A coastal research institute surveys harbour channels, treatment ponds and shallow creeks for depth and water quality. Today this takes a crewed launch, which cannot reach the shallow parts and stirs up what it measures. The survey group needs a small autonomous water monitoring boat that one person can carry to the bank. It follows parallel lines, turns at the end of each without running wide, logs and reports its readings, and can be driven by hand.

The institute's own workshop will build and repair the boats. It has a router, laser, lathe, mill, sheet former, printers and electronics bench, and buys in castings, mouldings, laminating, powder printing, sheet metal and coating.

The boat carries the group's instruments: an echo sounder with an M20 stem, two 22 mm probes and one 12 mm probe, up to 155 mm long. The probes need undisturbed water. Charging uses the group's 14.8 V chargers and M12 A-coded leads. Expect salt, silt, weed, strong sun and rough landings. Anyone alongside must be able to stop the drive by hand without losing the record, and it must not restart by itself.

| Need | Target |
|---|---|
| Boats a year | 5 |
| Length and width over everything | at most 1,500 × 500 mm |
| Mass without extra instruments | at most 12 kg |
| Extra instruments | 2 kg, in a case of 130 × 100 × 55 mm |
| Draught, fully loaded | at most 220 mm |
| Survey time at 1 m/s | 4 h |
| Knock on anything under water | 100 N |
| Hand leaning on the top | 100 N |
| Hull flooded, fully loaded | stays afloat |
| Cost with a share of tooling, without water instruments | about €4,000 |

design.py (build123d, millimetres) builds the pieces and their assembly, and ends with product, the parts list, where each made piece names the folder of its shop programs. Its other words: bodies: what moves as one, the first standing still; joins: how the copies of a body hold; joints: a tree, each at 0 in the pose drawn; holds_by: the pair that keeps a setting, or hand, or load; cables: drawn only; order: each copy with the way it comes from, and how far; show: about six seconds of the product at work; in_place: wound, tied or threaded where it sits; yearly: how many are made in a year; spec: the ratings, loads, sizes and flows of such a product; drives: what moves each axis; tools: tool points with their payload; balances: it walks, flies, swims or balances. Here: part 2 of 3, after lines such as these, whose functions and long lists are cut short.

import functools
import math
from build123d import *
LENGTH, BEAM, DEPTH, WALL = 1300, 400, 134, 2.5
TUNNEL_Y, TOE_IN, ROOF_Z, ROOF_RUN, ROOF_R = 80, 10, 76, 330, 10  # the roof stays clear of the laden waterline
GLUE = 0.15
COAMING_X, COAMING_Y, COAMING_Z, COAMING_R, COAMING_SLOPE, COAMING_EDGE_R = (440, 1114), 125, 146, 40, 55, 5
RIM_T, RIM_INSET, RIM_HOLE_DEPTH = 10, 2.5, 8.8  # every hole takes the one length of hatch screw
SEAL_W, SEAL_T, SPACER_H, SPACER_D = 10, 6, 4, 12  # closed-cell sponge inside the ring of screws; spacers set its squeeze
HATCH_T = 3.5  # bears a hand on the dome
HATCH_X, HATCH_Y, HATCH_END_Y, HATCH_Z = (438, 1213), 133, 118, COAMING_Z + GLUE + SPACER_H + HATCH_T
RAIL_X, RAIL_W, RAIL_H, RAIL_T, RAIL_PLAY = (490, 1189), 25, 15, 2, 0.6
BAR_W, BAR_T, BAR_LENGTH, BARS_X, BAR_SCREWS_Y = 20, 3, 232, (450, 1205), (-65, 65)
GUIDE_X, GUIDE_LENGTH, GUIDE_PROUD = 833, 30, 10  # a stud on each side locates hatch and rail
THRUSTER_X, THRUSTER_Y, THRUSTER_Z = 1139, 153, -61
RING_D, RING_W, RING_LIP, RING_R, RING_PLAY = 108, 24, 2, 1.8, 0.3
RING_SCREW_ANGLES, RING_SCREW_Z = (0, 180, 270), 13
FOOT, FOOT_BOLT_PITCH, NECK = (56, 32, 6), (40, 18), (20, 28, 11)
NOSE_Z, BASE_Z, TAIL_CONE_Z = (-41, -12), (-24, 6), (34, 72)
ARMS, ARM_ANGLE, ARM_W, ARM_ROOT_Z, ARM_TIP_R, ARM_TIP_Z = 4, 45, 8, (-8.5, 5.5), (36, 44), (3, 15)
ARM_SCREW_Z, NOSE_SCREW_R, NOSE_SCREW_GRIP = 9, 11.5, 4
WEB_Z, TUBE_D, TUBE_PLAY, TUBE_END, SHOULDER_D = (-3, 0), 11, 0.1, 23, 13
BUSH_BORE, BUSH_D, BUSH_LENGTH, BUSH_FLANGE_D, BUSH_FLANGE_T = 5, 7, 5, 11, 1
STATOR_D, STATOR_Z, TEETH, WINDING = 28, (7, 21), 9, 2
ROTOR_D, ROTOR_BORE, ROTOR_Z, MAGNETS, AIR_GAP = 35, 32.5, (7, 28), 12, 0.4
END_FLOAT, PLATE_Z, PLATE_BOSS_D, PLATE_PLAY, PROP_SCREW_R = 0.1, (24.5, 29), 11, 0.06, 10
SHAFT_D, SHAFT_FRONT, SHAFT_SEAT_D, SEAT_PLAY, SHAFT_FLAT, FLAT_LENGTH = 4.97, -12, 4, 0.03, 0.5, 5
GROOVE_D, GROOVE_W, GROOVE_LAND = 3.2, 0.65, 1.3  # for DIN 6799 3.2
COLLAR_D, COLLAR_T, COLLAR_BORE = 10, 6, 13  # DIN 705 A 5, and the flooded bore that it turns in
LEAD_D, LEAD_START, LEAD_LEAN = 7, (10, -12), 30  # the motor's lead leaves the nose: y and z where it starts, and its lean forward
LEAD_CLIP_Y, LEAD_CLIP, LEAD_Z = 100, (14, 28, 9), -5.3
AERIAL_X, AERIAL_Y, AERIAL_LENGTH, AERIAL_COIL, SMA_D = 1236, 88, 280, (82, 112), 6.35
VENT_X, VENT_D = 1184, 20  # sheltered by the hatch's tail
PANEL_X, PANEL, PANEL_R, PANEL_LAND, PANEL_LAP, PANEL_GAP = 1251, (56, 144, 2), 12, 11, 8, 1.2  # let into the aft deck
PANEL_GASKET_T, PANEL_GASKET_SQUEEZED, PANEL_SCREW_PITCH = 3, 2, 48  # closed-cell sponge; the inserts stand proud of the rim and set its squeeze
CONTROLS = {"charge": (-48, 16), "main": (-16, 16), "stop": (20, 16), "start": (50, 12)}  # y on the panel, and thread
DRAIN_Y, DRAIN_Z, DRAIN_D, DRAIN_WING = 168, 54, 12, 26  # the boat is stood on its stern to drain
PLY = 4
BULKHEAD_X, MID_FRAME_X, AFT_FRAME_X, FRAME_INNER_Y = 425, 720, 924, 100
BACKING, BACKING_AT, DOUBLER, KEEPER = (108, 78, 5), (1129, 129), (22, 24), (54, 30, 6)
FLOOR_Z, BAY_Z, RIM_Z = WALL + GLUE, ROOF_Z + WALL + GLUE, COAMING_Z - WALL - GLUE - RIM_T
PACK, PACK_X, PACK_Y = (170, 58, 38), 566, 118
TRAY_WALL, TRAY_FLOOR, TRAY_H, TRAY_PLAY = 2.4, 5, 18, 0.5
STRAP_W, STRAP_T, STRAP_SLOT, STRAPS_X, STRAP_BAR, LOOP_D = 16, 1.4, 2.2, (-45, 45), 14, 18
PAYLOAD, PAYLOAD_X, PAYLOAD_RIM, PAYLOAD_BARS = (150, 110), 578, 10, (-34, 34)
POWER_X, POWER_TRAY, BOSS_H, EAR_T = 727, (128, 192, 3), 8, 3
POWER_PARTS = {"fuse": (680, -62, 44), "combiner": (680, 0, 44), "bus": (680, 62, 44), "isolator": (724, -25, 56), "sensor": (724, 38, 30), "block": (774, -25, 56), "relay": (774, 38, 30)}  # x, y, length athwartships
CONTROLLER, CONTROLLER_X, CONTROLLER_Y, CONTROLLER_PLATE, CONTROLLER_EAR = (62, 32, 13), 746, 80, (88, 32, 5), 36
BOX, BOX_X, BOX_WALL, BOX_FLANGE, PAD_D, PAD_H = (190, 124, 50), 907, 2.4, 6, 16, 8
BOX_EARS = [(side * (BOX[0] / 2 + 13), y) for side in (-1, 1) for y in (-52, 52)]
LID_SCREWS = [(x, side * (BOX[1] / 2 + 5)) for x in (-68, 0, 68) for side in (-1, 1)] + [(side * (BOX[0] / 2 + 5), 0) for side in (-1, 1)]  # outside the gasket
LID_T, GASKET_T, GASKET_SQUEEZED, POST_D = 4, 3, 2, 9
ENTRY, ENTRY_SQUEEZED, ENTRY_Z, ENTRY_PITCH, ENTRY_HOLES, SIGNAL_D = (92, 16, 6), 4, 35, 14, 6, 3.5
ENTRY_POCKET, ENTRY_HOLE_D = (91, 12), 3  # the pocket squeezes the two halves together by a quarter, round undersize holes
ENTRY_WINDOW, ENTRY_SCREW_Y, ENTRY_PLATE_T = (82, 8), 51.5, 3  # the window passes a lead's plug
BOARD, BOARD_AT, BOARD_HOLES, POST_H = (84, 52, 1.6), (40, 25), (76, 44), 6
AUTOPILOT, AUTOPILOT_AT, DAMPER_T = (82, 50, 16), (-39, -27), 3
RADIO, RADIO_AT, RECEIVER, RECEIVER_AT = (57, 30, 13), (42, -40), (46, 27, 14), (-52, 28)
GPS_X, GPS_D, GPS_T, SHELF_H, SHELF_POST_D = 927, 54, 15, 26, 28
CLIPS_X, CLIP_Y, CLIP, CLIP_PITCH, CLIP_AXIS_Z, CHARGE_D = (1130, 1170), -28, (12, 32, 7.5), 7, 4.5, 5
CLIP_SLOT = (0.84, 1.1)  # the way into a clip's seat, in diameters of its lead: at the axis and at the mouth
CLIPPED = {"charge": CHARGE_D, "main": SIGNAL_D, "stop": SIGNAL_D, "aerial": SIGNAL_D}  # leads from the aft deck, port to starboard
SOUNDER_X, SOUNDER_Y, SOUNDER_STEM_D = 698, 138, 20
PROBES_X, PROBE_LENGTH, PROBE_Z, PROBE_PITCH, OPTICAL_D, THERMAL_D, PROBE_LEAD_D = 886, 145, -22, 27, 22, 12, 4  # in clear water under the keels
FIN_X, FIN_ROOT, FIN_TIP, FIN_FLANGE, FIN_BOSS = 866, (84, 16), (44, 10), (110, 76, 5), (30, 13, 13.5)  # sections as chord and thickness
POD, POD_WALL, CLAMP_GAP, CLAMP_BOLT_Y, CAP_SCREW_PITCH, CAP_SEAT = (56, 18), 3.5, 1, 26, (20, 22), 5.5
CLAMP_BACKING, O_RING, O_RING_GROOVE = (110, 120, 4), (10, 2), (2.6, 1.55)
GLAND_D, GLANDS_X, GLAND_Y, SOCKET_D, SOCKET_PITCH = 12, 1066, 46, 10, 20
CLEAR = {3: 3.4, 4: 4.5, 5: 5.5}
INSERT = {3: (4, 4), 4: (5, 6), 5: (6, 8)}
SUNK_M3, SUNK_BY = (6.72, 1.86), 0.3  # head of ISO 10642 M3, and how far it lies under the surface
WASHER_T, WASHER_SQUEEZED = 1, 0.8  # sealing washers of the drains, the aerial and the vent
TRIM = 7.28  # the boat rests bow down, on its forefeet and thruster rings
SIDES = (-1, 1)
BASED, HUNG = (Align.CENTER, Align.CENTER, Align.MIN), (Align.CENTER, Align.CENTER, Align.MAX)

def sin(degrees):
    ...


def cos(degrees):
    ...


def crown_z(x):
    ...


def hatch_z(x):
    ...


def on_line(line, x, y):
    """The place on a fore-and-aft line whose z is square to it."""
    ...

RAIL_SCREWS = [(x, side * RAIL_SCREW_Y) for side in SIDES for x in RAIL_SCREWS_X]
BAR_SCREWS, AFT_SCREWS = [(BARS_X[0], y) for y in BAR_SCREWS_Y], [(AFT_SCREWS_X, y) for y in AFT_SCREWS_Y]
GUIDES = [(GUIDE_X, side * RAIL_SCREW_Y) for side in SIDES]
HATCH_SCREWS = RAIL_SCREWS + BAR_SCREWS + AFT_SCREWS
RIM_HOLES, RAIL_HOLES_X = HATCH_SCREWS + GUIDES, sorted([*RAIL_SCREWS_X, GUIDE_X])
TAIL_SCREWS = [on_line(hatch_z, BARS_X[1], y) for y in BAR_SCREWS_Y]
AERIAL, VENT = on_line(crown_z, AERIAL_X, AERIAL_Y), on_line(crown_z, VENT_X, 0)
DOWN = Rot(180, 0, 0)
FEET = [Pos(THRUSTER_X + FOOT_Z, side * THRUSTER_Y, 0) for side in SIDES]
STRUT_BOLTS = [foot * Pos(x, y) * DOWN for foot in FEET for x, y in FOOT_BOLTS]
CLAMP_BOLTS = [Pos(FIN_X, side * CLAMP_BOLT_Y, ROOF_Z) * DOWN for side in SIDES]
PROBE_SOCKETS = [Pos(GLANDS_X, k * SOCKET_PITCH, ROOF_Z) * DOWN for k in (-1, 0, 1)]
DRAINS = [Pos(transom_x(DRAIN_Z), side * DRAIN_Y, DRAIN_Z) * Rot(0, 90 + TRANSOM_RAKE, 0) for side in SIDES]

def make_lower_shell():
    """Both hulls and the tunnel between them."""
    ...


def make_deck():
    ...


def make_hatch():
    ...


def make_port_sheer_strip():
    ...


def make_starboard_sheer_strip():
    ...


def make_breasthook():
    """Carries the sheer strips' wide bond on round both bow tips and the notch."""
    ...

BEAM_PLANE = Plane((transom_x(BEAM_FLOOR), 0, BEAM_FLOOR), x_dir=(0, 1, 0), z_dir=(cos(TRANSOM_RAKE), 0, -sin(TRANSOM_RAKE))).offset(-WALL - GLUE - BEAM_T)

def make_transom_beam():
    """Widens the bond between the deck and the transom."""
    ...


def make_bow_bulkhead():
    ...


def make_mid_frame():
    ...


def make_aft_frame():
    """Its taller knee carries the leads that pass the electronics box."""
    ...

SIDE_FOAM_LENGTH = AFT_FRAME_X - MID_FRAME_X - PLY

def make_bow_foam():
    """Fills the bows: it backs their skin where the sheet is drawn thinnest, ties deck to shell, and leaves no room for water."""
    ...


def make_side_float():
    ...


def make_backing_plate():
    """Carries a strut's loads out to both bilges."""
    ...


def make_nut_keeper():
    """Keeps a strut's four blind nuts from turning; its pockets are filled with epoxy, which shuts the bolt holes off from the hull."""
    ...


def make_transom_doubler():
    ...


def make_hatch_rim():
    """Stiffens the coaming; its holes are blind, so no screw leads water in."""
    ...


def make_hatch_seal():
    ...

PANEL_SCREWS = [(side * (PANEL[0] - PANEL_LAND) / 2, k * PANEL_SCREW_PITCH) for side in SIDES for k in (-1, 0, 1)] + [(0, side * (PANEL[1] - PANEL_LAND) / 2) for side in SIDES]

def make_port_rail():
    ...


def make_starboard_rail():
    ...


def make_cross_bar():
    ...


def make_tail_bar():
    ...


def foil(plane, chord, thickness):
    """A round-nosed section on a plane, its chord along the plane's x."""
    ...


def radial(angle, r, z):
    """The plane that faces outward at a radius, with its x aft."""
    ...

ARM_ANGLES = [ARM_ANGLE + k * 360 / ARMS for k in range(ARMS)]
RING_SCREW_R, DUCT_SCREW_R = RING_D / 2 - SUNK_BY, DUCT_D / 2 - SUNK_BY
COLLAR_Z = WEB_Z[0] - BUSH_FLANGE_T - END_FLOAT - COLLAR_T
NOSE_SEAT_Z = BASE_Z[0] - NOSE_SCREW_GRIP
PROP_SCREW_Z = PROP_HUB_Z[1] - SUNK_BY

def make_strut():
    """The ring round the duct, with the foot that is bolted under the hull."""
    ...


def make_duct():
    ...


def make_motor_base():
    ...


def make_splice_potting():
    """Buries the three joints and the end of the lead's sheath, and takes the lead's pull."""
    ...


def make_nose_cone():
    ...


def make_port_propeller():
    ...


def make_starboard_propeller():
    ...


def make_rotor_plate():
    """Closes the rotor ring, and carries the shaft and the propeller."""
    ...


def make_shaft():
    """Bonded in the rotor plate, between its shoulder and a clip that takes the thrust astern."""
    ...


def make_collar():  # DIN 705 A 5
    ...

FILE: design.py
def make_motor_stator():
    """Nine wound teeth, dipped in epoxy."""
    front, back = STATOR_Z
    with BuildPart() as stator:
        with BuildSketch(Plane.XY.offset(front)):
            Circle(STATOR_D / 2)
            Circle(STATOR_D / 2 - 1.2, mode=Mode.SUBTRACT)
            with PolarLocations(STATOR_D / 2, TEETH, 90 + 180 / TEETH):
                Rectangle(4, 1.6, mode=Mode.SUBTRACT)
            with PolarLocations(STATOR_D / 4 + 2.5, TEETH, 90):
                Rectangle(STATOR_D / 2 - 6, 2)
            Circle(TUBE_D / 2 + 2.2)
            Circle(TUBE_D / 2, mode=Mode.SUBTRACT)
        extrude(amount=back - front)
        for k in range(TEETH):
            with BuildSketch(radial(90 + k * 360 / TEETH, TUBE_D / 2 + 2.4, (front + back) / 2)):
                SlotOverall(back - front + 2 * WINDING, 5.2)
            extrude(amount=4.4)
    return stator.part


def make_motor_rotor():
    """Steel ring lined with twelve magnets."""
    front, back = ROTOR_Z
    with BuildPart() as rotor:
        with BuildSketch(Plane.XY.offset(front)):
            Circle(ROTOR_D / 2)
            Circle(STATOR_D / 2 + AIR_GAP, mode=Mode.SUBTRACT)
            with PolarLocations(ROTOR_BORE / 2 - 2, MAGNETS):
                Rectangle(4, 1.6, mode=Mode.SUBTRACT)
        extrude(amount=STATOR_Z[1] - front)
        with BuildSketch(Plane.XY.offset(front)):
            Circle(ROTOR_D / 2)
            Circle(ROTOR_BORE / 2, mode=Mode.SUBTRACT)
        extrude(amount=back - front)
    return rotor.part


def make_bush():
    with BuildPart() as bush:
        Cylinder(BUSH_D / 2, BUSH_LENGTH - BUSH_FLANGE_T, align=HUNG)
        chamfer(bush.edges().sort_by(Axis.Z)[0], 0.3)
        Cylinder(BUSH_FLANGE_D / 2, BUSH_FLANGE_T, align=BASED)
        Hole(BUSH_BORE / 2)
    return bush.part


# ---------------------------------------------------------------- trays, box and clamp

def strapped_tray(size, height, bars, ways):
    """A pocket for a load. Each strap is fed down a way in the open floor, under a short bar and up again."""
    length, width = (side + 2 * TRAY_PLAY for side in size)
    with BuildPart() as tray:
        Box(length + 2 * TRAY_WALL, width + 2 * TRAY_WALL, height, align=BASED)
        chamfer(tray.edges().filter_by(Axis.X).group_by(Axis.Z)[0], TRAY_FLOOR)  # clears the bilges
        with Locations((0, 0, TRAY_FLOOR)):
            Box(length, width, height, align=BASED, mode=Mode.SUBTRACT)
        chamfer(tray.faces().sort_by(Axis.Z)[-1].inner_wires()[0].edges(), 0.8)
        with Locations(*((x, 0, 0) for x in ways)):
            Box(STRAP_W + 1, size[1] + 2 * STRAP_T + 0.2, height, align=BASED, mode=Mode.SUBTRACT)
        with Locations(*((x, y, STRAP_SLOT) for x in STRAPS_X for y in bars)):
            Box(STRAP_W + 1, STRAP_BAR, TRAY_FLOOR - STRAP_SLOT, align=BASED)
    return tray.part


def make_battery_tray():
    return strapped_tray(PACK[:2], TRAY_H, [0], [0, *STRAPS_X])


def make_payload_tray():
    return strapped_tray(PAYLOAD, PAYLOAD_RIM, PAYLOAD_BARS, STRAPS_X)


def ears(length):
    """The two fixing holes of a power part, in its own axes."""
    return [(side * (length / 2 + 4), 0) for side in SIDES]


POWER_SCREWS = [(x, y + u) for x, y, length in POWER_PARTS.values() for u, _ in ears(length)]


def make_power_tray():
    with BuildPart() as tray:
        with BuildSketch():
            RectangleRounded(*POWER_TRAY[:2], 4)
        extrude(amount=POWER_TRAY[2])
        with BuildSketch():  # a rib under each part
            for x, y, length in POWER_PARTS.values():
                with Locations((x - POWER_X, y)):
                    SlotCenterToCenter(length + 7, 10, rotation=90)
        extrude(amount=BOSS_H)
        with Locations(*((x - POWER_X, y, BOSS_H) for x, y in POWER_SCREWS)):
            Hole(INSERT[3][0] / 2, INSERT[3][1] + 2)
    return tray.part


def make_controller_plate():
    """Spreads a controller's heat."""
    with BuildPart() as plate:
        with BuildSketch():
            RectangleRounded(*CONTROLLER_PLATE[:2], 5)
            with GridLocations(2 * CONTROLLER_EAR, 0, 2, 1):
                Circle(3 / 2, mode=Mode.SUBTRACT)  # M3
        extrude(amount=CONTROLLER_PLATE[2])
    return plate.part


def make_box_pad():
    with BuildPart() as pad:
        Cylinder(PAD_D / 2, PAD_H, align=BASED)
        chamfer(pad.edges().sort_by(Axis.Z)[-1], 1)
        with Locations((0, 0, PAD_H)):
            Hole(INSERT[4][0] / 2)
    return pad.part


BOARD_SCREWS = [(BOARD_AT[0] + a * BOARD_HOLES[0] / 2, BOARD_AT[1] + b * BOARD_HOLES[1] / 2) for a in SIDES for b in SIDES]
ENTRIES = [Plane((side * BOX[0] / 2, 0, ENTRY_Z), x_dir=(0, 1, 0), z_dir=(side, 0, 0)).location for side in SIDES]
ENTRY_Y = [(k - (ENTRY_HOLES - 1) / 2) * ENTRY_PITCH for k in range(ENTRY_HOLES)]


ENTRY_SCREWS = [entry * Pos(side * ENTRY_SCREW_Y, 0, ENTRY_SQUEEZED) for entry in ENTRIES for side in SIDES]


def box_flange():
    with BuildSketch() as flange:
        RectangleRounded(*BOX[:2], 5)
        RectangleRounded(BOX[0] - 2 * BOX_FLANGE, BOX[1] - 2 * BOX_FLANGE, 5, mode=Mode.SUBTRACT)
    return flange.sketch


def lid_plan():
    """The box's outline with a lug at each screw of the lid."""
    with BuildSketch() as plan:
        RectangleRounded(*BOX[:2], 5)
        for x, y in LID_SCREWS:
            inward = Vector(0, -y) if y else Vector(-x, 0)
            with Locations(Vector(x, y) + inward.normalized() * 4):
                SlotCenterToCenter(8, POST_D + 1, rotation=90 if y else 0)
    return plan.sketch


def make_electronics_box():
    length, width, height = BOX
    with BuildPart() as box:
        with BuildSketch():
            RectangleRounded(length, width, 5)
        extrude(amount=height)
        extrude(Pos(0, 0, height - 5) * lid_plan(), amount=5)
        with BuildSketch(Plane.XY.offset(BOX_WALL)):
            RectangleRounded(length - 2 * BOX_WALL, width - 2 * BOX_WALL, 5 - BOX_WALL)
        extrude(amount=height, mode=Mode.SUBTRACT)
        extrude(Pos(0, 0, height) * box_flange(), amount=-3)
        with Locations(*((x, y, height + GASKET_SQUEEZED) for x, y in LID_SCREWS)):  # posts that set the gasket's squeeze
            Cylinder(POST_D / 2, GASKET_SQUEEZED, align=HUNG)
            Hole(INSERT[3][0] / 2, GASKET_SQUEEZED + 5)
        with BuildSketch(*ENTRIES):  # pockets of the cable seals
            Rectangle(ENTRY_POCKET[0] + 6, ENTRY_POCKET[1] + 6)
            Rectangle(*ENTRY_POCKET, mode=Mode.SUBTRACT)
        extrude(amount=ENTRY_SQUEEZED)
        with Locations(*ENTRY_SCREWS):  # posts for their plates
            Cylinder(POST_D / 2, ENTRY_SQUEEZED + BOX_WALL + 3, align=HUNG)
            Hole(INSERT[3][0] / 2, 6.5)
        with Locations(*((x, y, BOX_WALL + POST_H) for x, y in BOARD_SCREWS)):
            Cylinder(4, POST_H, align=HUNG)
            Hole(INSERT[3][0] / 2, POST_H)
        with BuildSketch():  # fixing ears
            for x, y in BOX_EARS:
                with Locations((x - math.copysign(4.5, x), y)):
                    RectangleRounded(21, 14, 2)
            with Locations(*BOX_EARS):
                Circle(CLEAR[4] / 2, mode=Mode.SUBTRACT)
        extrude(amount=EAR_T + 1)
        with BuildSketch(*ENTRIES):  # windows behind the cable seals
            SlotOverall(*ENTRY_WINDOW)
        extrude(amount=-BOX_WALL, mode=Mode.SUBTRACT)
    return box.part


def make_cable_seal():
    """Half of a sponge seal; a lead is pushed through the slit between two, which close on it."""
    with BuildPart() as seal:
        with BuildSketch():
            Rectangle(ENTRY[0], ENTRY[1] / 2, align=(Align.CENTER, Align.MIN))
            with Locations(*((y, 0) for y in ENTRY_Y)):
                Circle(ENTRY_HOLE_D / 2, mode=Mode.SUBTRACT)
        extrude(amount=ENTRY[2])
    return seal.part


def make_seal_plate():
    with BuildPart() as plate:
        with BuildSketch():
            RectangleRounded(2 * ENTRY_SCREW_Y + POST_D, ENTRY[1], 3)
            SlotOverall(*ENTRY_WINDOW, mode=Mode.SUBTRACT)
            with GridLocations(2 * ENTRY_SCREW_Y, 0, 2, 1):
                Circle(CLEAR[3] / 2, mode=Mode.SUBTRACT)
        extrude(amount=ENTRY_PLATE_T)
    return plate.part


def snap_clip(size, axis, seats):
    """A saddle on a square foot; a lead along x snaps into each seat (y, diameter)."""
    length, foot, height = size
    with BuildPart() as clip:
        Box(foot, foot, 1.5, align=BASED)
        Box(length, max(2 * abs(y) + d for y, d in seats) + 3, height, align=BASED)
        with BuildSketch(Plane.YZ):
            for y, d in seats:
                with Locations((y, axis)):
                    Circle(d / 2 + 0.05)
                    root, mouth = (share * d / 2 for share in CLIP_SLOT)
                    Polygon((-root, 0), (root, 0), (mouth, height - axis), (-mouth, height - axis), align=None)
        extrude(amount=length, both=True, mode=Mode.SUBTRACT)
    return clip.part


CLIP_SEATS = {name: (k - (len(CLIPPED) - 1) / 2) * CLIP_PITCH for k, name in enumerate(CLIPPED)}


def make_cable_clip():
    return snap_clip(CLIP, CLIP_AXIS_Z, [(CLIP_SEATS[name], d) for name, d in CLIPPED.items()])


def make_lead_clip():
    return snap_clip(LEAD_CLIP, -LEAD_Z, [(0, LEAD_D)])


def make_lid_gasket():
    with BuildPart() as gasket:
        extrude(box_flange(), amount=GASKET_T)
    return gasket.part


def make_box_lid():
    with BuildPart() as lid:
        with BuildSketch():
            add(lid_plan())
            with Locations(*LID_SCREWS):
                Circle(CLEAR[3] / 2, mode=Mode.SUBTRACT)
        extrude(amount=LID_T)
    return lid.part


def make_receiver_shelf():
    """Lifts the satellite receiver into the dome, away from the power leads."""
    post, deck = SHELF_POST_D / 2, GPS_D / 2
    with BuildPart() as shelf:
        with BuildSketch(Plane.XZ):
            Polygon((post - 2, 0), (deck, 0), (deck, 2), (post, 3), (post, SHELF_H - 3), (deck, SHELF_H - 2), (deck, SHELF_H), (post - 2, SHELF_H), align=None)
        revolve(axis=Axis.Z)
    return shelf.part


def make_autopilot_damper():
    with BuildPart() as damper:
        with BuildSketch():
            RectangleRounded(AUTOPILOT[0] - 6, AUTOPILOT[1] - 6, 4)
            RectangleRounded(AUTOPILOT[0] - 30, AUTOPILOT[1] - 30, 4, mode=Mode.SUBTRACT)
        extrude(amount=DAMPER_T)
    return damper.part


def make_logger_board():
    with BuildPart() as board:
        with BuildSketch():
            Rectangle(*BOARD[:2])
            with GridLocations(*BOARD_HOLES, 2, 2):
                Circle(3.2 / 2, mode=Mode.SUBTRACT)
        extrude(amount=BOARD[2])
    return board.part


PROBE_SEATS = [(-PROBE_PITCH, OPTICAL_D), (0, THERMAL_D), (PROBE_PITCH, OPTICAL_D)]
CAP_SCREWS = [(a * CAP_SCREW_PITCH[0] / 2, b * CAP_SCREW_PITCH[1] / 2) for a in SIDES for b in SIDES]


def probe_pod():
    """Three tapered sleeves on a faired web; the middle probe's axis is x."""
    half = POD[0] / 2
    with BuildPart() as pod:
        with BuildSketch(Plane.XZ):
            Ellipse(half - 1, POD[1] / 2)
        extrude(amount=PROBE_PITCH, both=True)
        for y, d in PROBE_SEATS:
            with BuildSketch(Plane.XY.shift_origin((0, y, 0))):
                with BuildLine():
                    ThreePointArc((-half, d / 2 + 1.2), (0, d / 2 + POD_WALL), (half, d / 2 + 1.2))
                    Polyline((half, d / 2 + 1.2), (half, 0), (-half, 0), (-half, d / 2 + 1.2))
                make_face()
            revolve(axis=Axis((0, y, 0), (1, 0, 0)))
        with BuildSketch(Plane.YZ):
            for y, d in PROBE_SEATS:
                with Locations((y, 0)):
                    Circle(d / 2)
        extrude(amount=POD[0], both=True, mode=Mode.SUBTRACT)
    return pod.part


def make_probe_clamp():
    """The pod's upper half on a swept fin, which hangs from the tunnel's roof and sheds weed."""
    roof = Plane((FIN_X - PROBES_X, 0, ROOF_Z - PROBE_Z))
    bolts = [(0, side * CLAMP_BOLT_Y) for side in SIDES]
    with BuildPart() as clamp:
        add(probe_pod())
        split(bisect_by=Plane.XY.offset(CLAMP_GAP / 2))
        loft([foil(Plane.XY.offset(THERMAL_D / 2 + 1), *FIN_TIP), foil(roof.offset(-1), *FIN_ROOT)])
        for (length, width, height), centres in ((FIN_FLANGE, [(0, 0)]), (FIN_BOSS, bolts)):
            with BuildSketch(roof):
                with Locations(*centres):
                    Ellipse(length / 2, width / 2)
            extrude(amount=-height)
        with BuildSketch(roof):  # an O-ring round each bolt
            with Locations(*bolts):
                Circle((sum(O_RING) + O_RING_GROOVE[0]) / 2)
                Circle((sum(O_RING) - O_RING_GROOVE[0]) / 2, mode=Mode.SUBTRACT)
        extrude(amount=-O_RING_GROOVE[1], mode=Mode.SUBTRACT)
        with Locations(roof), Locations(*bolts):
            Hole(INSERT[5][0] / 2, INSERT[5][1] + 3)
        with Locations(*CAP_SCREWS):
            Cylinder(INSERT[4][0] / 2, POD[1] / 2 + 1, align=BASED, mode=Mode.SUBTRACT)
    return clamp.part


def make_probe_cap():
    with BuildPart() as cap:
        add(probe_pod())
        split(bisect_by=Plane.XY.offset(-CLAMP_GAP / 2), keep=Keep.BOTTOM)
        with Locations(*((x, y, -CAP_SEAT) for x, y in CAP_SCREWS)):
            Cylinder(3.8, POD[1], align=HUNG, mode=Mode.SUBTRACT)
            Cylinder(CLEAR[4] / 2, POD[1], align=BASED, mode=Mode.SUBTRACT)
    return cap.part


# ---------------------------------------------------------------- bought units

def turned(*profile):
    """Revolves (r, z) corners about z into the part being built."""
    revolve(Face(Wire.make_polygon([Vector(r, 0, z) for r, z in profile])), axis=Axis.Z)


def hexagon(flats, z, height, mode=Mode.ADD):
    corners = [Vector(cos(60 * k), sin(60 * k)) * (flats / math.sqrt(3)) + Vector(0, 0, z) for k in range(6)]
    extrude(Face(Wire.make_polygon(corners)), amount=height, dir=(0, 0, 1), mode=mode)


def cased(length, width, height, corner=3):
    """A moulded case on z = 0."""
    with BuildPart() as case:
        Box(length, width, height, align=BASED)
        fillet(case.edges().filter_by(Axis.Z), corner)
        chamfer(case.faces().sort_by(Axis.Z)[-1].edges(), 0.8)
    return case.part


def eared(name, width, height):
    """The case of a power part, with its two fixing ears."""
    length = POWER_PARTS[name][2]
    with BuildPart() as case:
        add(cased(length, width, height))
        with BuildSketch():
            SlotOverall(length + 16, 10)
            with Locations(*ears(length)):
                Circle(CLEAR[3] / 2, mode=Mode.SUBTRACT)
        extrude(amount=EAR_T)
    return case.part


STUD_H, BOOT_BORE = 9, 7.4  # a boot is stretched over the stud's 8 mm nut
TERMINALS = {  # x, y and foot of each stud on a power part
    "fuse": [(-14, 0, 12), (14, 0, 12)],
    "combiner": [(-15, 0, 12), (0, 0, 12), (15, 0, 12)],
    "bus": [(-15, 0, 12), (0, 0, 12), (15, 0, 12)],
    "isolator": [(-22, 0, 12), (22, 0, 12)],
    "sensor": [(-10, 0, 10), (10, 0, 10)],
    "block": [(21, 0, 14), (-21, 8, 14), (-21, -8, 14)],
    "relay": [(-9, 5, 24), (9, 5, 24)],
}


def studs(name):
    """M5 studs with their nuts."""
    for x, y, z in TERMINALS[name]:
        with Locations((x, y, z)):
            Cylinder(4, 4, align=BASED)
            Cylinder(2.5, STUD_H, align=BASED)


def make_terminal_boot():
    """Pushed over a stud and its nut; the leads leave by its neck."""
    with BuildPart() as boot:
        turned((BOOT_BORE / 2, 0), (5.5, 0), (5.5, STUD_H), (4, STUD_H + 3), (3, STUD_H + 3), (BOOT_BORE / 2, STUD_H))
    return boot.part


def make_main_fuse():
    with BuildPart() as holder:
        add(eared("fuse", 20, 12))
        studs("fuse")
        with Locations((0, 0, 12)):
            Box(16, 12, 6, align=BASED)
    return holder.part


def make_negative_bus():
    with BuildPart() as bus:
        add(eared("bus", 16, 10))
        with Locations((0, 0, 10)):
            Box(40, 10, 2, align=BASED)
        studs("bus")
    return bus.part


def make_battery_combiner():
    with BuildPart() as combiner:
        add(eared("combiner", 28, 12))
        studs("combiner")
        with Locations((-7.5, -10, 12)):  # socket of the charging taps and the ground
            Box(14, 6, 5, align=BASED)
    return combiner.part


def make_main_relay():
    with BuildPart() as relay:
        add(eared("isolator", 34, 12))
        Cylinder(15, 20, align=BASED)
        studs("isolator")
        with Locations((0, 0, 20)):  # socket of the switch and the ground
            Box(14, 6, 4, align=BASED)
    return relay.part


def make_current_sensor():
    with BuildPart() as sensor:
        add(eared("sensor", 26, 10))
        studs("sensor")
        with Locations((0, -8, 10)):  # socket of the autopilot's and the logger's supply
            Box(14, 5, 5, align=BASED)
    return sensor.part


def make_fuse_block():
    with BuildPart() as block:
        add(eared("block", 30, 14))
        studs("block")
        with Locations((0, -8, 14), (0, 8, 14)):  # two blade fuses
            Box(19, 5, 10, align=BASED)
    return block.part


def make_relay():
    with BuildPart() as relay:
        add(eared("relay", 28, 24))
        studs("relay")
        with Locations((0, -8, 24)):  # socket of the coil
            Box(10, 6, 6, align=BASED)
    return relay.part


def make_speed_controller():
    length, width, height = CONTROLLER
    with BuildPart() as controller:
        add(cased(length - 14, width, height))
        Box(length, width - 8, height - 1, align=BASED)  # a terminal block at each end
        with Locations((0, 0, height)), GridLocations(0, 5, 1, 5):
            Box(length - 24, 2, 6, mode=Mode.SUBTRACT)
        with BuildSketch():
            SlotCenterToCenter(2 * CONTROLLER_EAR, 10)
            with GridLocations(2 * CONTROLLER_EAR, 0, 2, 1):
                Circle(CLEAR[3] / 2, mode=Mode.SUBTRACT)
        extrude(amount=EAR_T + 0.5)
    return controller.part


PLUG, PLUG_DEPTH, PLUG_GRIP, PLUG_Z = (22, 20, 10), 8, 0.04, 26


def make_battery():
    with BuildPart() as pack:
        add(cased(*PACK))
        with Locations((PACK[0] / 2, 0, PLUG_Z)):  # XT90 socket
            Box(2 * PLUG_DEPTH, PLUG[1] - PLUG_GRIP, PLUG[2] - PLUG_GRIP, mode=Mode.SUBTRACT)
    return pack.part


def make_battery_plug():
    with BuildPart() as plug:
        Box(*PLUG, align=(Align.MIN, Align.CENTER, Align.CENTER))
        chamfer(plug.edges().filter_by(Axis.X).group_by(Axis.Y)[0], 2.5)  # the key
    return plug.part


def band(width, low, high):
    """The section of a strap round a width, between two heights."""
    with BuildSketch() as section:
        with Locations((0, (low + high) / 2)):
            RectangleRounded(width + 2 * STRAP_T, high - low + 2 * STRAP_T, STRAP_T)
            Rectangle(width, high - low, mode=Mode.SUBTRACT)
    return section.sketch


def make_battery_strap():
    with BuildPart() as strap:
        extrude(Plane.YZ * band(PACK[1], STRAP_SLOT, TRAY_FLOOR + PACK[2]), amount=STRAP_W / 2, both=True)
    return strap.part


def make_payload_strap():
    """Pulled down on the empty tray."""
    with BuildPart() as strap:
        extrude(Plane.YZ * band(2 * PAYLOAD_BARS[1] + STRAP_BAR, STRAP_SLOT, TRAY_FLOOR), amount=STRAP_W / 2, both=True)
    return strap.part


def make_lifting_loop():
    """Webbing round a pack's waist, with an eye for a finger under the hatch opening."""
    with BuildPart() as loop:
        with BuildSketch(Plane.YZ):
            add(band(PACK[1], 0, PACK[2]))
            with Locations((-PACK[1] / 2, PACK[2] + STRAP_T + LOOP_D / 2)):
                Circle(LOOP_D / 2 + STRAP_T - 0.1)
                Circle(LOOP_D / 2 - 0.1, mode=Mode.SUBTRACT)
        extrude(amount=STRAP_W / 2, both=True)
    return loop.part


def module(size, sockets):
    """A cased electronic module with sockets (x, y) in its top."""
    with BuildPart() as case:
        add(cased(*size))
        with Locations(*((x, y, size[2]) for x, y in sockets)):
            Box(5, 9, 1.5, align=BASED)
    return case.part


AUTOPILOT_SOCKETS = {"port": (-30, -8), "starboard": (-30, 6), "power": (-30, 20), "receiver": (-8, 17), "logger": (28, 19), "gps": (28, 6), "radio": (28, -12)}
RADIO_SOCKETS, RECEIVER_SOCKET = {"autopilot": (-18, -6), "aerial": (20, -2)}, (5, 0)


def make_autopilot():
    return module(AUTOPILOT, AUTOPILOT_SOCKETS.values())


def make_telemetry_radio():
    return module(RADIO, RADIO_SOCKETS.values())


def make_control_receiver():
    return module(RECEIVER, [RECEIVER_SOCKET])


def make_satellite_receiver():
    with BuildPart() as puck:
        Cylinder(GPS_D / 2, GPS_T, align=BASED)
        fillet(puck.edges().sort_by(Axis.Z)[-1], 6)
    return puck.part


SOUNDER_STEM = 20


def make_sounder():
    """Through-hull transducer; the hull's outside is z = 0."""
    with BuildPart() as sounder:
        turned((0, -SOUNDER_STEM), (SOUNDER_STEM_D / 2, -SOUNDER_STEM), (SOUNDER_STEM_D / 2, 0), (22, 0), (22, 1.5), (18, 4), (0, 4))
    return sounder.part


def probe(d, face):
    """A probe along z, sensing at z = 0, its lead at the far end."""
    with BuildPart() as body:
        turned((0, face), (d / 2 - 2.5, face), (d / 2 - 2.5, 0), (d / 2 - 1, 0), (d / 2, 1), (d / 2, PROBE_LENGTH - 20), (4, PROBE_LENGTH - 14), (3, PROBE_LENGTH), (0, PROBE_LENGTH))
    return body.part


def make_turbidity_probe():
    return probe(OPTICAL_D, 1)


def make_hydrocarbon_probe():
    return probe(OPTICAL_D, 6)


def make_temperature_probe():
    return probe(THERMAL_D, -10)


CABLE_GLAND_D = 12  # entry thread, major diameter
CABLE_GLAND_TL = 8  # length of the entry thread, from the hexagon
CABLE_GLAND_RING = 1  # sealing ring under the hexagon, squeezed
CABLE_GLAND_S = 15  # spanner size of body and dome nut
CABLE_GLAND_H = 21  # height above the panel, tightened
CABLE_GLAND_HEX = 5.0  # top of the body's hexagon above the panel
CABLE_GLAND_NECK = 12.4  # neck inside the dome nut
CABLE_GLAND_SEAL = 9.8  # outside of the seal
CABLE_GLAND_CMAX = 7  # thickest cable
CABLE_GLAND_NS = 18  # spanner size of the locknut
CABLE_GLAND_NT = 5  # thickness of the locknut
CABLE_GLAND_PANEL = 2


def cable_gland_helper(s, z, h):
    with BuildPart() as hexagon:
        with Locations((0, 0, z)):
            Cylinder(0.578 * s, h, align=(Align.CENTER, Align.CENTER, Align.MIN))
        chamfer(hexagon.faces().sort_by(Axis.Z)[-1].edges(), 0.05 * s)
        with BuildSketch(Plane.XY.offset(z)):
            RegularPolygon(s / 2, 6, major_radius=False)
        extrude(amount=h, mode=Mode.INTERSECT)
    return hexagon.part


def make_cable_gland_body():
    r, top, end = CABLE_GLAND_D / 2, 0.66 * CABLE_GLAND_H, CABLE_GLAND_RING - CABLE_GLAND_TL
    with BuildPart() as body:
        add(cable_gland_helper(CABLE_GLAND_S, CABLE_GLAND_RING, CABLE_GLAND_HEX - CABLE_GLAND_RING))
        with BuildSketch(Plane.XZ):  # entry thread below, neck for the dome nut above
            Polygon((0, end), (r - 0.7, end), (r, end + 0.7), (r, CABLE_GLAND_RING + 0.5), (CABLE_GLAND_NECK / 2, CABLE_GLAND_RING + 0.5), (CABLE_GLAND_NECK / 2, top), (0, top), align=None)
        revolve(axis=Axis.Z)
        with BuildSketch(Plane.XZ):  # cable bore, and the pocket of the seal
            Polygon((0, -CABLE_GLAND_TL - 1), (CABLE_GLAND_CMAX / 2 + 0.4, -CABLE_GLAND_TL - 1), (CABLE_GLAND_CMAX / 2 + 0.4, CABLE_GLAND_HEX), (CABLE_GLAND_SEAL / 2, CABLE_GLAND_HEX), (CABLE_GLAND_SEAL / 2, top + 1), (0, top + 1), align=None)
        revolve(axis=Axis.Z, mode=Mode.SUBTRACT)
    return body.part


def make_cable_gland_seal():
    with BuildPart() as seal:
        with BuildSketch(Plane.XZ):
            Polygon((CABLE_GLAND_CMAX / 2, CABLE_GLAND_HEX), (CABLE_GLAND_SEAL / 2 - 0.05, CABLE_GLAND_HEX), (CABLE_GLAND_SEAL / 2 - 0.05, 0.7 * CABLE_GLAND_H), (CABLE_GLAND_CMAX / 2 + 0.6, 0.93 * CABLE_GLAND_H), (CABLE_GLAND_CMAX / 2, 0.93 * CABLE_GLAND_H), align=None)
        revolve(axis=Axis.Z)
        with BuildSketch():  # the sealing ring under the hexagon
            Circle(CABLE_GLAND_S / 2)
            Circle(CABLE_GLAND_D / 2 + 0.1, mode=Mode.SUBTRACT)
        extrude(amount=CABLE_GLAND_RING)
    return seal.part


def make_cable_gland_dome_nut():
    low, mouth = CABLE_GLAND_HEX + 1, CABLE_GLAND_CMAX / 2 + 0.7
    with BuildPart() as nut:
        add(cable_gland_helper(CABLE_GLAND_S, low, 0.64 * CABLE_GLAND_H - low))
        with BuildSketch(Plane.XZ):  # the rounded dome
            with BuildLine():
                Polyline((0, low), (0.48 * CABLE_GLAND_S, low), (0.48 * CABLE_GLAND_S, 0.7 * CABLE_GLAND_H))
                RadiusArc((0.48 * CABLE_GLAND_S, 0.7 * CABLE_GLAND_H), (mouth + 0.5, CABLE_GLAND_H), -0.42 * CABLE_GLAND_S)
                Polyline((mouth + 0.5, CABLE_GLAND_H), (0, CABLE_GLAND_H), (0, low))
            make_face()
        revolve(axis=Axis.Z)
        with BuildSketch(Plane.XZ):  # thread, then the cone that squeezes the seal
            Polygon((0, low - 1), (CABLE_GLAND_NECK / 2 + 0.05, low - 1), (CABLE_GLAND_NECK / 2 + 0.05, 0.67 * CABLE_GLAND_H), (CABLE_GLAND_SEAL / 2, 0.7 * CABLE_GLAND_H + 0.1), (mouth, 0.93 * CABLE_GLAND_H), (mouth, CABLE_GLAND_H + 1), (0, CABLE_GLAND_H + 1), align=None)
        revolve(axis=Axis.Z, mode=Mode.SUBTRACT)
    return nut.part


def make_cable_gland_locknut():
    with BuildPart() as nut:
        add(cable_gland_helper(CABLE_GLAND_NS, CABLE_GLAND_PANEL, CABLE_GLAND_NT), rotation=(180, 0, 0))
        Cylinder(CABLE_GLAND_D / 2 + 0.05, 4 * CABLE_GLAND_H, mode=Mode.SUBTRACT)
    return nut.part


def nut(d, flats, height):
    with BuildPart() as body:
        hexagon(flats, 0, height)
        Hole(d / 2)
    return body.part


def make_drain_plug():
    with BuildPart() as plug:
        turned((0, -13), (DRAIN_D / 2, -13), (DRAIN_D / 2, 0), (10, 0), (10, 2), (8, 4), (6, 4), (6, 7), (0, 7))
        with Locations((0, 0, 5)):
            add(cased(4, DRAIN_WING, 10, 1.5))
    return plug.part


AERIAL_STUD = 11


def make_aerial():
    """Centre-loaded whip on an SMA bulkhead foot; the deck's top is z = 0."""
    low, high = AERIAL_COIL
    with BuildPart() as aerial:
        turned((0, -AERIAL_STUD), (SMA_D / 2, -AERIAL_STUD), (SMA_D / 2, 0), (6.5, 0), (6.5, 4), (4, 14), (2.2, 18), (2.2, 48), (0.8, 52), (0.8, low - 2), (2.6, low), (2.6, high), (0.8, high + 2), (0.8, AERIAL_LENGTH - 5), (1.4, AERIAL_LENGTH - 4), (1.4, AERIAL_LENGTH), (0, AERIAL_LENGTH))
    return aerial.part


def make_vent():
    """A membrane under a cap that is open at its sides."""
    with BuildPart() as vent:
        hexagon(24, 0, 4)
        turned((0, -12), (VENT_D / 2, -12), (VENT_D / 2, 0), (11.5, 0), (11.5, 7), (10, 8), (0, 8))
        Cylinder(7, 12, align=HUNG, mode=Mode.SUBTRACT)
        with Locations((0, 0, 5)), PolarLocations(11.5, 6):
            Box(5, 6, 1.5, mode=Mode.SUBTRACT)
    return vent.part


def panel_socket(d, mate, flange, face, tail, deep):
    """A sealed round socket to IEC 61076-2, fitted from the front; its contacts are left out"""
    with BuildPart() as socket:
        turned((0, -tail - 3), (mate / 3, -tail - 3), (mate / 3, -tail), (d / 2, -tail), (d / 2, 0), (flange / 2, 0), (flange / 2, face - 0.4), (flange / 2 - 0.4, face), (mate / 2, face), (mate / 2, face - deep), (0, face - deep))
    return socket.part


M8_SOCKET, M12_SOCKET = (8, 13, 3, 12, 7), (12, 20, 4, 15, 9)  # plug's thread, flange, its height, tail, depth of the room for the plug
PLUG_REACH, PLUG_TURN, PLUG_ARM = 6.5, 19, 24  # angled M8 plug


def make_probe_socket():
    return panel_socket(SOCKET_D, *M8_SOCKET)


def make_probe_plug():
    with BuildPart() as plug:
        turned((0, 0), (3.6, 0), (4, 0.4), (4, PLUG_REACH), (5, PLUG_REACH), (5, 11), (6.25, 11), (6.25, PLUG_TURN + 5), (5, PLUG_TURN + 6.25), (0, PLUG_TURN + 6.25))
        with Locations(Plane((0, 0, PLUG_TURN), z_dir=(-1, 0, 0))):
            Cylinder(4.8, PLUG_ARM, align=BASED)
    return plug.part


def make_charge_socket():
    return panel_socket(CONTROLS["charge"][1], *M12_SOCKET)


def make_charge_cap():
    with BuildPart() as cap:
        turned((0, -7), (5.5, -7), (6, -6.5), (6, 0), (9, 0), (9, 7), (8, 8), (0, 8))
        with PolarLocations(9.5, 12):
            Cylinder(1.2, 8, align=BASED, mode=Mode.SUBTRACT)
    return cap.part


SWITCH_DEPTH, SWITCH_THREAD, BEZEL, STEM_D, CARRIER = 22, 10, (20, 3), 9, (12, 2)  # the short bodies of the main switch and the stop
STOP_HEAD, STOP_RISE, STOP_TRAVEL = (29, 11), 20.5, 4


def switch_body(d, travel):
    """Bezel, threaded barrel and contact block; the operator's stem ends in a carrier, which is shut in."""
    with BuildPart() as body:
        turned((0, -SWITCH_DEPTH), (d / 2 - 0.5, -SWITCH_DEPTH), (d / 2 - 0.5, -SWITCH_THREAD), (d / 2, -SWITCH_THREAD), (d / 2, 0), (BEZEL[0] / 2, 0), (BEZEL[0] / 2, BEZEL[1] - 1), (BEZEL[0] / 2 - 1, BEZEL[1]), (0, BEZEL[1]))
        Cylinder(STEM_D / 2 + 0.05, BEZEL[1], align=BASED, mode=Mode.SUBTRACT)
        Cylinder(CARRIER[0] / 2 + 0.05, CARRIER[1] + travel, align=HUNG, mode=Mode.SUBTRACT)
    return body.part


def switch_stem(top):
    Cylinder(STEM_D / 2, top, align=BASED)
    Cylinder(CARRIER[0] / 2, CARRIER[1], align=HUNG)


def make_main_switch():
    return switch_body(CONTROLS["main"][1], 0.1)


def make_main_switch_knob():
    with BuildPart() as knob:
        switch_stem(BEZEL[1])
        with Locations((0, 0, BEZEL[1])):
            Cylinder(BEZEL[0] / 2 - 1, 3, align=BASED)
            add(cased(22, 6, 13, 2))
    return knob.part


def make_stop_switch():
    return switch_body(CONTROLS["stop"][1], STOP_TRAVEL)


def make_stop_button():
    with BuildPart() as head:
        with Locations((0, 0, STOP_RISE)):
            Cylinder(STOP_HEAD[0] / 2, STOP_HEAD[1], align=HUNG)
        fillet(head.edges().sort_by(Axis.Z)[-1], 6)
        switch_stem(STOP_RISE - STOP_HEAD[1])
    return head.part


PANEL_PUSH_BUTTON_BARREL = CONTROLS["start"][1]  # barrel thread, major diameter
PANEL_PUSH_BUTTON_HEAD = 14  # head diameter
PANEL_PUSH_BUTTON_HEAD_H = 1.5  # head height
PANEL_PUSH_BUTTON_BUTTON = 9  # button diameter
PANEL_PUSH_BUTTON_RAISE = 0.3  # how far the button stands above the head
PANEL_PUSH_BUTTON_TRAVEL = 1.5  # button travel
PANEL_PUSH_BUTTON_THREAD_L = 12  # threaded length behind the panel's front
PANEL_PUSH_BUTTON_DEPTH = 18  # depth behind the panel's front, without the tabs
PANEL_PUSH_BUTTON_TABS = [[-2.5, 0], [2.5, 0]]  # tabs' places, x and y
PANEL_PUSH_BUTTON_TAB_L = 5  # tab length
PANEL_PUSH_BUTTON_NUT = 14  # nut across flats

def make_panel_push_button_body():
    with BuildPart() as body:
        with Locations((0, 0, PANEL_PUSH_BUTTON_HEAD_H / 2)):
            Cylinder(PANEL_PUSH_BUTTON_HEAD / 2, PANEL_PUSH_BUTTON_HEAD_H)
        chamfer(body.edges().sort_by(Axis.Z)[-1], 0.8)
        with Locations((0, 0, -PANEL_PUSH_BUTTON_THREAD_L / 2)):
            Cylinder(PANEL_PUSH_BUTTON_BARREL / 2, PANEL_PUSH_BUTTON_THREAD_L)
        with Locations((0, 0, -PANEL_PUSH_BUTTON_DEPTH / 2)):
            Cylinder(PANEL_PUSH_BUTTON_BARREL / 2 - 1, PANEL_PUSH_BUTTON_DEPTH)  # plastic switch block
        with Locations(*[(x, y, -PANEL_PUSH_BUTTON_DEPTH - PANEL_PUSH_BUTTON_TAB_L / 2) for x, y in PANEL_PUSH_BUTTON_TABS]):
            Box(0.5, 2.2, PANEL_PUSH_BUTTON_TAB_L)
        with Locations(*[Location((x, y, -PANEL_PUSH_BUTTON_DEPTH - PANEL_PUSH_BUTTON_TAB_L + 2), (0, 90, 0)) for x, y in PANEL_PUSH_BUTTON_TABS]):
            Cylinder(0.6, 1, mode=Mode.SUBTRACT)
        with Locations((0, 0, PANEL_PUSH_BUTTON_HEAD_H - 2.6 - PANEL_PUSH_BUTTON_TRAVEL)):
            Cylinder(PANEL_PUSH_BUTTON_BUTTON / 2 + 0.1, 9, align=(Align.CENTER, Align.CENTER, Align.MIN), mode=Mode.SUBTRACT)
    return body.part


def make_panel_push_button_button():
    with BuildPart() as button:
        with Locations((0, 0, PANEL_PUSH_BUTTON_HEAD_H - 2.5)):
            Cylinder(PANEL_PUSH_BUTTON_BUTTON / 2, 2.5 + PANEL_PUSH_BUTTON_RAISE, align=(Align.CENTER, Align.CENTER, Align.MIN))
        fillet(button.edges().sort_by(Axis.Z)[-1], 0.25)
    return button.part


# ---------------------------------------------------------------- fasteners

def shank(d, length, top=0):
    turned((0, -length), (0.39 * d, -length), (d / 2, 0.12 * d - length), (d / 2, top), (0, top))


def cap_screw(d, length):  # ISO 4762
    head, key = {3: (5.5, 2.5), 4: (7, 3)}[d]
    with BuildPart() as screw:
        shank(d, length)
        turned((0, 0), (head / 2, 0), (head / 2, 0.9 * d), (head / 2 - 0.1 * d, d), (0, d))
        hexagon(key, 0.45 * d, d, Mode.SUBTRACT)
    return screw.part


def button_screw(d, length):  # ISO 7380
    head, height, key = 1.9 * d, 0.55 * d, {3: 2, 4: 2.5, 5: 3}[d]
    with BuildPart() as screw:
        with BuildSketch(Plane.XZ):
            with BuildLine():
                Polyline((0.21 * head, height), (0, height), (0, 0), (head / 2, 0), (head / 2, 0.15 * height))
                RadiusArc((0.21 * head, height), (head / 2, 0.15 * height), 0.55 * head)
            make_face()
        revolve(axis=Axis.Z)
        shank(d, length)
        hexagon(key, 0.4 * height, d, Mode.SUBTRACT)
    return screw.part


def sunk_screw(length):  # ISO 10642 M3
    with BuildPart() as screw:
        shank(3, length)
        turned((0, -SUNK_M3[1]), (3 / 2, -SUNK_M3[1]), (SUNK_M3[0] / 2, 0), (0, 0))
        hexagon(2, -1.3, 2, Mode.SUBTRACT)
    return screw.part


def make_set_screw():  # ISO 4026 M3 x 4
    with BuildPart() as screw:
        shank(3, 4)
        hexagon(1.5, -1.6, 2, Mode.SUBTRACT)
    return screw.part


def make_guide_stud():  # threaded rod M4
    with BuildPart() as rod:
        Cylinder(4 / 2, GUIDE_LENGTH, align=HUNG)
        chamfer(rod.edges().filter_by(GeomType.CIRCLE), 0.4)
    return rod.part


def ring(bore, outside, height, align=BASED):
    with BuildPart() as body:
        Cylinder(outside / 2, height, align=align)
        Hole(bore / 2)
    return body.part


def insert(d):
    return ring(d, *INSERT[d], HUNG)


def make_shaft_clip():  # DIN 6799 3.2
    with BuildPart() as clip:
        add(ring(GROOVE_D, 7, 0.6))
        Box(7, 2.85, 2, align=(Align.MIN, Align.CENTER, Align.CENTER), mode=Mode.SUBTRACT)
    return clip.part


def make_o_ring():
    with BuildPart() as body:
        Torus(sum(O_RING) / 2, O_RING[1] / 2)
    return body.part


def make_dome_nut():  # DIN 1587 M5
    with BuildPart() as body:
        hexagon(8, 0, 4)
        Cylinder(3.8, 10, align=BASED)
        fillet(body.edges().sort_by(Axis.Z)[-1], 3.6)
        Cylinder(5 / 2, 7.5, align=BASED, mode=Mode.SUBTRACT)
    return body.part


def make_lock_nut():  # ISO 10511 M4
    with BuildPart() as body:
        hexagon(7, 0, 3.2)
        turned((0, 3.2), (3.3, 3.2), (2.8, 5), (0, 5))
        Hole(4 / 2)
    return body.part


# ---------------------------------------------------------------- places, in boat axes

RING_FOOT = Vector(THRUSTER_X - RING_LIP + RING_R, THRUSTER_Z - RING_D / 2 + RING_R)
POSE = Pos(-LENGTH / 2, 0, RING_R - RING_FOOT.X * sin(TRIM) - RING_FOOT.Y * cos(TRIM)) * Rot(0, -TRIM, 0)
ATHWART = Plane.YZ.location
UP, BELOW, AFT, FORE = (0, 0, 1), (0, 0, -1), (1, 0, 0), (-1, 0, 0)


def pair(x, length):
    """Port and starboard places of a prism that runs aft from x."""
    return [Pos(x + length, 0, 0) * Rot(0, 0, 180) * ATHWART, Pos(x, 0, 0) * ATHWART]


def behind(places, depth):
    """The far side of a wall, facing away from it."""
    return [place * Pos(0, 0, -depth) * DOWN for place in places]


def on(base, points, z=0):
    return [base * Pos(x, y, z) for x, y in points]


BOAT = Location()
THRUSTERS = [Pos(THRUSTER_X, side * THRUSTER_Y, THRUSTER_Z) * ATHWART for side in SIDES]
TRAYS = [Pos(PACK_X, side * PACK_Y, FLOOR_Z) for side in SIDES]
PLUGS = [tray * Pos(PACK[0] / 2 - PLUG_DEPTH, 0, TRAY_FLOOR + PLUG_Z) for tray in TRAYS]
CONTROLLERS = [Pos(CONTROLLER_X, side * CONTROLLER_Y, BAY_Z + POWER_TRAY[2] + CONTROLLER_PLATE[2]) for side in SIDES]  # above the bilge, under the hatch opening
BAY = Pos(PAYLOAD_X, 0, BAY_Z)
POWER = {name: Pos(x, y, BAY_Z + BOSS_H) * Rot(0, 0, 90) for name, (x, y, _) in POWER_PARTS.items()}
BOOTS = [(name, POWER[name] * Pos(foot)) for name, feet in TERMINALS.items() for foot in feet]
CASE = Pos(BOX_X, 0, BAY_Z + PAD_H)
LID = CASE * Pos(0, 0, BOX[2] + GASKET_SQUEEZED)
SHELF = LID * Pos(GPS_X - BOX_X, 0, LID_T)
LOGGER = CASE * Pos(*BOARD_AT, BOX_WALL + POST_H)
PILOT = CASE * Pos(*AUTOPILOT_AT, BOX_WALL + DAMPER_T)
TELEMETRY, CONTROL = on(CASE, (RADIO_AT, RECEIVER_AT), BOX_WALL)
CLAMP = Pos(PROBES_X, 0, PROBE_Z)
PROBES = on(CLAMP * ATHWART, [(y, 0) for y, _ in PROBE_SEATS], -62)
PROBE_PLUGS = [socket * Pos(0, 0, M8_SOCKET[2] - PLUG_REACH) for socket in PROBE_SOCKETS]
ON_WASHER = Pos(0, 0, WASHER_SQUEEZED)
AERIAL_FOOT = AERIAL * ON_WASHER
PANEL_SEAT = on_line(crown_z, PANEL_X, 0) * Pos(0, 0, -WALL - GLUE)
PANEL_FACE = PANEL_SEAT * Pos(0, 0, PANEL_GASKET_SQUEEZED + PANEL[2])
ON_PANEL = {name: PANEL_FACE * Pos(0, y) for name, (y, _) in CONTROLS.items()}


def per_thruster(role, places):
    return {(role, k): [thruster * place for place in places] for k, thruster in enumerate(THRUSTERS)}


def across(r, z):
    return [Pos(side * r, 0, z) for side in SIDES]


FASTENERS = {  # the places of each, by the job they do; every screw of a thruster, strut or controller goes in with thread locker
    "Insert M3": {
        **per_thruster("arm", [radial(angle, ARM_TIP_R[1], ARM_SCREW_Z).location for angle in ARM_ANGLES]),
        **per_thruster("nose", [place * DOWN for place in across(NOSE_SCREW_R, BASE_Z[0])]),
        **per_thruster("duct", [radial(angle, DUCT_SCREW_R, RING_SCREW_Z).location for angle in RING_SCREW_ANGLES]),
        "power": on(BOAT, POWER_SCREWS, BAY_Z + BOSS_H),
        "lid": on(LID, LID_SCREWS),
        "entry": [CASE * place for place in ENTRY_SCREWS],
        "board": on(CASE, BOARD_SCREWS, BOX_WALL + POST_H),
    },
    "Panel insert": {"panel": on(PANEL_SEAT, PANEL_SCREWS, PANEL_GASKET_SQUEEZED)},
    "Insert M4": {"rim": on(BOAT, RIM_HOLES, RIM_Z + RIM_T), "pad": on(CASE, BOX_EARS), "pod": [place * DOWN for place in on(CLAMP, CAP_SCREWS, CLAMP_GAP / 2)]},
    "Insert M5": {"fin": behind(CLAMP_BOLTS, 0)},
    "Ring screw": {
        **per_thruster("ring", [radial(angle, RING_SCREW_R, RING_SCREW_Z).location for angle in RING_SCREW_ANGLES]),
        **per_thruster("arm", [radial(angle, DUCT_SCREW_R, ARM_SCREW_Z).location for angle in ARM_ANGLES]),
    },
    "Propeller screw": per_thruster("hub", across(PROP_SCREW_R, PROP_SCREW_Z)),
    "Nose screw": per_thruster("nose", [place * DOWN for place in across(NOSE_SCREW_R, NOSE_SEAT_Z)]),
    "Set screw": per_thruster("collar", [radial(270, SHAFT_D / 2 - SHAFT_FLAT + 4, COLLAR_Z + COLLAR_T / 2).location]),
    "Dome nut": {"strut": behind(STRUT_BOLTS, FLOOR_Z + BACKING[2])},
    "Washer M5": {"strut": [place * Pos(0, 0, FOOT[2]) for place in STRUT_BOLTS]},
    "Bolt M5": {"strut": [place * Pos(0, 0, FOOT[2] + 1) for place in STRUT_BOLTS]},
    "Clamp bolt": {"clamp": behind(CLAMP_BOLTS, WALL + GLUE + CLAMP_BACKING[2])},
    "Cap screw": {"cap": [place * DOWN for place in on(CLAMP, CAP_SCREWS, -CAP_SEAT)]},
    "Screw M3": {
        "power": on(BOAT, POWER_SCREWS, BAY_Z + BOSS_H + EAR_T),
        "controller": [place for base in CONTROLLERS for place in on(base, [(side * CONTROLLER_EAR, 0) for side in SIDES], EAR_T + 0.5)],
        "panel": on(PANEL_FACE, PANEL_SCREWS),
        "lid": on(LID, LID_SCREWS, LID_T),
        "entry": [CASE * place * Pos(0, 0, ENTRY_PLATE_T) for place in ENTRY_SCREWS],
    },
    "Board screw": {"board": on(CASE, BOARD_SCREWS, BOX_WALL + POST_H + BOARD[2])},
    "Box screw": {"box": on(CASE, BOX_EARS, EAR_T + 1)},
    "Hatch screw": {"rail": on(BOAT, RAIL_SCREWS, HATCH_Z + RAIL_T), "bar": on(BOAT, BAR_SCREWS, HATCH_Z + BAR_T), "aft": on(BOAT, AFT_SCREWS, HATCH_Z)},
    "Guide stud": {"rim": on(BOAT, GUIDES, HATCH_Z + RAIL_T + GUIDE_PROUD)},
    "Tail screw": {"tail": [place * Pos(0, 0, RAIL_T) for place in TAIL_SCREWS]},
    "Tail nut": {"tail": behind(TAIL_SCREWS, HATCH_T)},
}


def laid(piece, places):
    return [POSE * place * piece for place in places]


def control_nut(name, flats):
    return laid(nut(CONTROLS[name][1], flats, 3), behind([ON_PANEL[name]], PANEL[2]))


def fitted_as(name, piece):
    return laid(piece, [place for places in FASTENERS[name].values() for place in places])


if __name__ == "__main__":
    assembly = Compound(children=[
        POSE * make_lower_shell(),  # Lower shell-1
        POSE * make_deck(),  # Deck-1
        POSE * make_hatch(),  # Hatch-1
        POSE * make_port_rail(),  # Port rail-1
        POSE * make_starboard_rail(),  # Starboard rail-1
        POSE * on_line(hatch_z, BARS_X[0], 0) * make_cross_bar(),  # Cross bar-1
        POSE * on_line(hatch_z, BARS_X[1], 0) * make_tail_bar(),  # Tail bar-1
        POSE * Pos(0, 0, COAMING_Z) * make_hatch_seal(),  # Hatch seal-1
        *laid(ring(4.3, SPACER_D, SPACER_H), on(BOAT, HATCH_SCREWS, COAMING_Z + GLUE)),  # Hatch spacer
        POSE * Pos(0, 0, RIM_Z) * make_hatch_rim(),  # Hatch rim-1
        POSE * make_port_sheer_strip(),  # Port sheer strip-1
        POSE * make_starboard_sheer_strip(),  # Starboard sheer strip-1
        POSE * make_breasthook(),  # Breasthook-1
        POSE * BEAM_PLANE.location * make_transom_beam(),  # Transom beam-1
        POSE * Pos(BULKHEAD_X, 0, 0) * ATHWART * make_bow_bulkhead(),  # Bow bulkhead-1
        *laid(make_mid_frame(), pair(MID_FRAME_X, PLY)),  # Mid frame
        *laid(make_aft_frame(), pair(AFT_FRAME_X, PLY)),  # Aft frame
        POSE * make_bow_foam(),  # Bow foam-1
        *laid(make_side_float(), pair(MID_FRAME_X + PLY, SIDE_FOAM_LENGTH)),  # Side float
        *laid(make_transom_doubler(), [place * Rot(0, 0, 90) for place in behind(DRAINS, WALL + GLUE)]),  # Transom doubler
        *laid(make_backing_plate(), [Pos(BACKING_AT[0], -BACKING_AT[1], FLOOR_Z + BACKING[2]) * DOWN, Pos(*BACKING_AT, FLOOR_Z)]),  # Backing plate
        *laid(make_nut_keeper(), [foot * Pos(0, 0, FLOOR_Z + BACKING[2]) for foot in FEET]),  # Nut keeper
        *laid(make_strut(), THRUSTERS),  # Strut
        *laid(make_duct(), THRUSTERS),  # Duct
        *laid(make_motor_base(), THRUSTERS),  # Motor base
        *laid(make_nose_cone(), THRUSTERS),  # Nose cone
        *laid(make_motor_stator(), THRUSTERS),  # Motor stator
        *laid(make_motor_rotor(), THRUSTERS),  # Motor rotor
        *laid(make_rotor_plate(), THRUSTERS),  # Rotor plate
        *laid(make_shaft(), THRUSTERS),  # Shaft
        *laid(make_shaft_clip(), [thruster * Pos(0, 0, PLATE_Z[1]) for thruster in THRUSTERS]),  # Shaft clip
        *laid(make_splice_potting(), THRUSTERS),  # Splice potting
        *laid(make_lead_clip(), [Pos(GLANDS_X, side * LEAD_CLIP_Y, 0) * DOWN * Rot(0, 0, 90) for side in SIDES]),  # Lead clip
        *laid(make_collar(), [thruster * Pos(0, 0, COLLAR_Z) for thruster in THRUSTERS]),  # Collar
        *laid(make_bush(), [thruster * seat for thruster in THRUSTERS for seat in (Pos(0, 0, WEB_Z[0]) * DOWN, Pos(0, 0, TUBE_END))]),  # Bush
        POSE * THRUSTERS[0] * make_port_propeller(),  # Port propeller-1
        POSE * THRUSTERS[1] * make_starboard_propeller(),  # Starboard propeller-1
        *laid(make_battery_tray(), TRAYS),  # Battery tray
        *laid(make_battery(), [tray * Pos(0, 0, TRAY_FLOOR) for tray in TRAYS]),  # Battery
        *laid(make_battery_plug(), PLUGS),  # Battery plug
        *laid(make_battery_strap(), [tray * Pos(x, 0, 0) for tray in TRAYS for x in STRAPS_X]),  # Battery strap
        *laid(make_lifting_loop(), [tray * Pos(0, 0, TRAY_FLOOR) * Rot(0, 0, turn) for tray, turn in zip(TRAYS, (180, 0))]),  # Lifting loop
        POSE * BAY * make_payload_tray(),  # Payload tray-1
        *laid(make_payload_strap(), [BAY * Pos(x, 0, 0) for x in STRAPS_X]),  # Payload strap
        POSE * Pos(POWER_X, 0, BAY_Z) * make_power_tray(),  # Power tray-1
        POSE * POWER["fuse"] * make_main_fuse(),  # Main fuse-1
        POSE * POWER["bus"] * make_negative_bus(),  # Negative bus-1
        POSE * POWER["combiner"] * make_battery_combiner(),  # Battery combiner-1
        POSE * POWER["isolator"] * make_main_relay(),  # Main relay-1
        POSE * POWER["sensor"] * make_current_sensor(),  # Current sensor-1
        POSE * POWER["relay"] * make_relay(),  # Relay-1
        POSE * POWER["block"] * make_fuse_block(),  # Fuse block-1
        *laid(make_terminal_boot(), [place for _, place in BOOTS]),  # Terminal boot
        *laid(make_controller_plate(), [place * Pos(0, 0, -CONTROLLER_PLATE[2]) for place in CONTROLLERS]),  # Controller plate
        *laid(make_speed_controller(), CONTROLLERS),  # Speed controller
        *laid(make_box_pad(), on(CASE, BOX_EARS, -PAD_H)),  # Box pad
        POSE * CASE * make_electronics_box(),  # Electronics box-1
        *laid(make_cable_seal(), [CASE * entry * Rot(0, 0, turn) for entry in ENTRIES for turn in (0, 180)]),  # Cable seal
        *laid(make_seal_plate(), [CASE * entry * Pos(0, 0, ENTRY_SQUEEZED) for entry in ENTRIES]),  # Seal plate
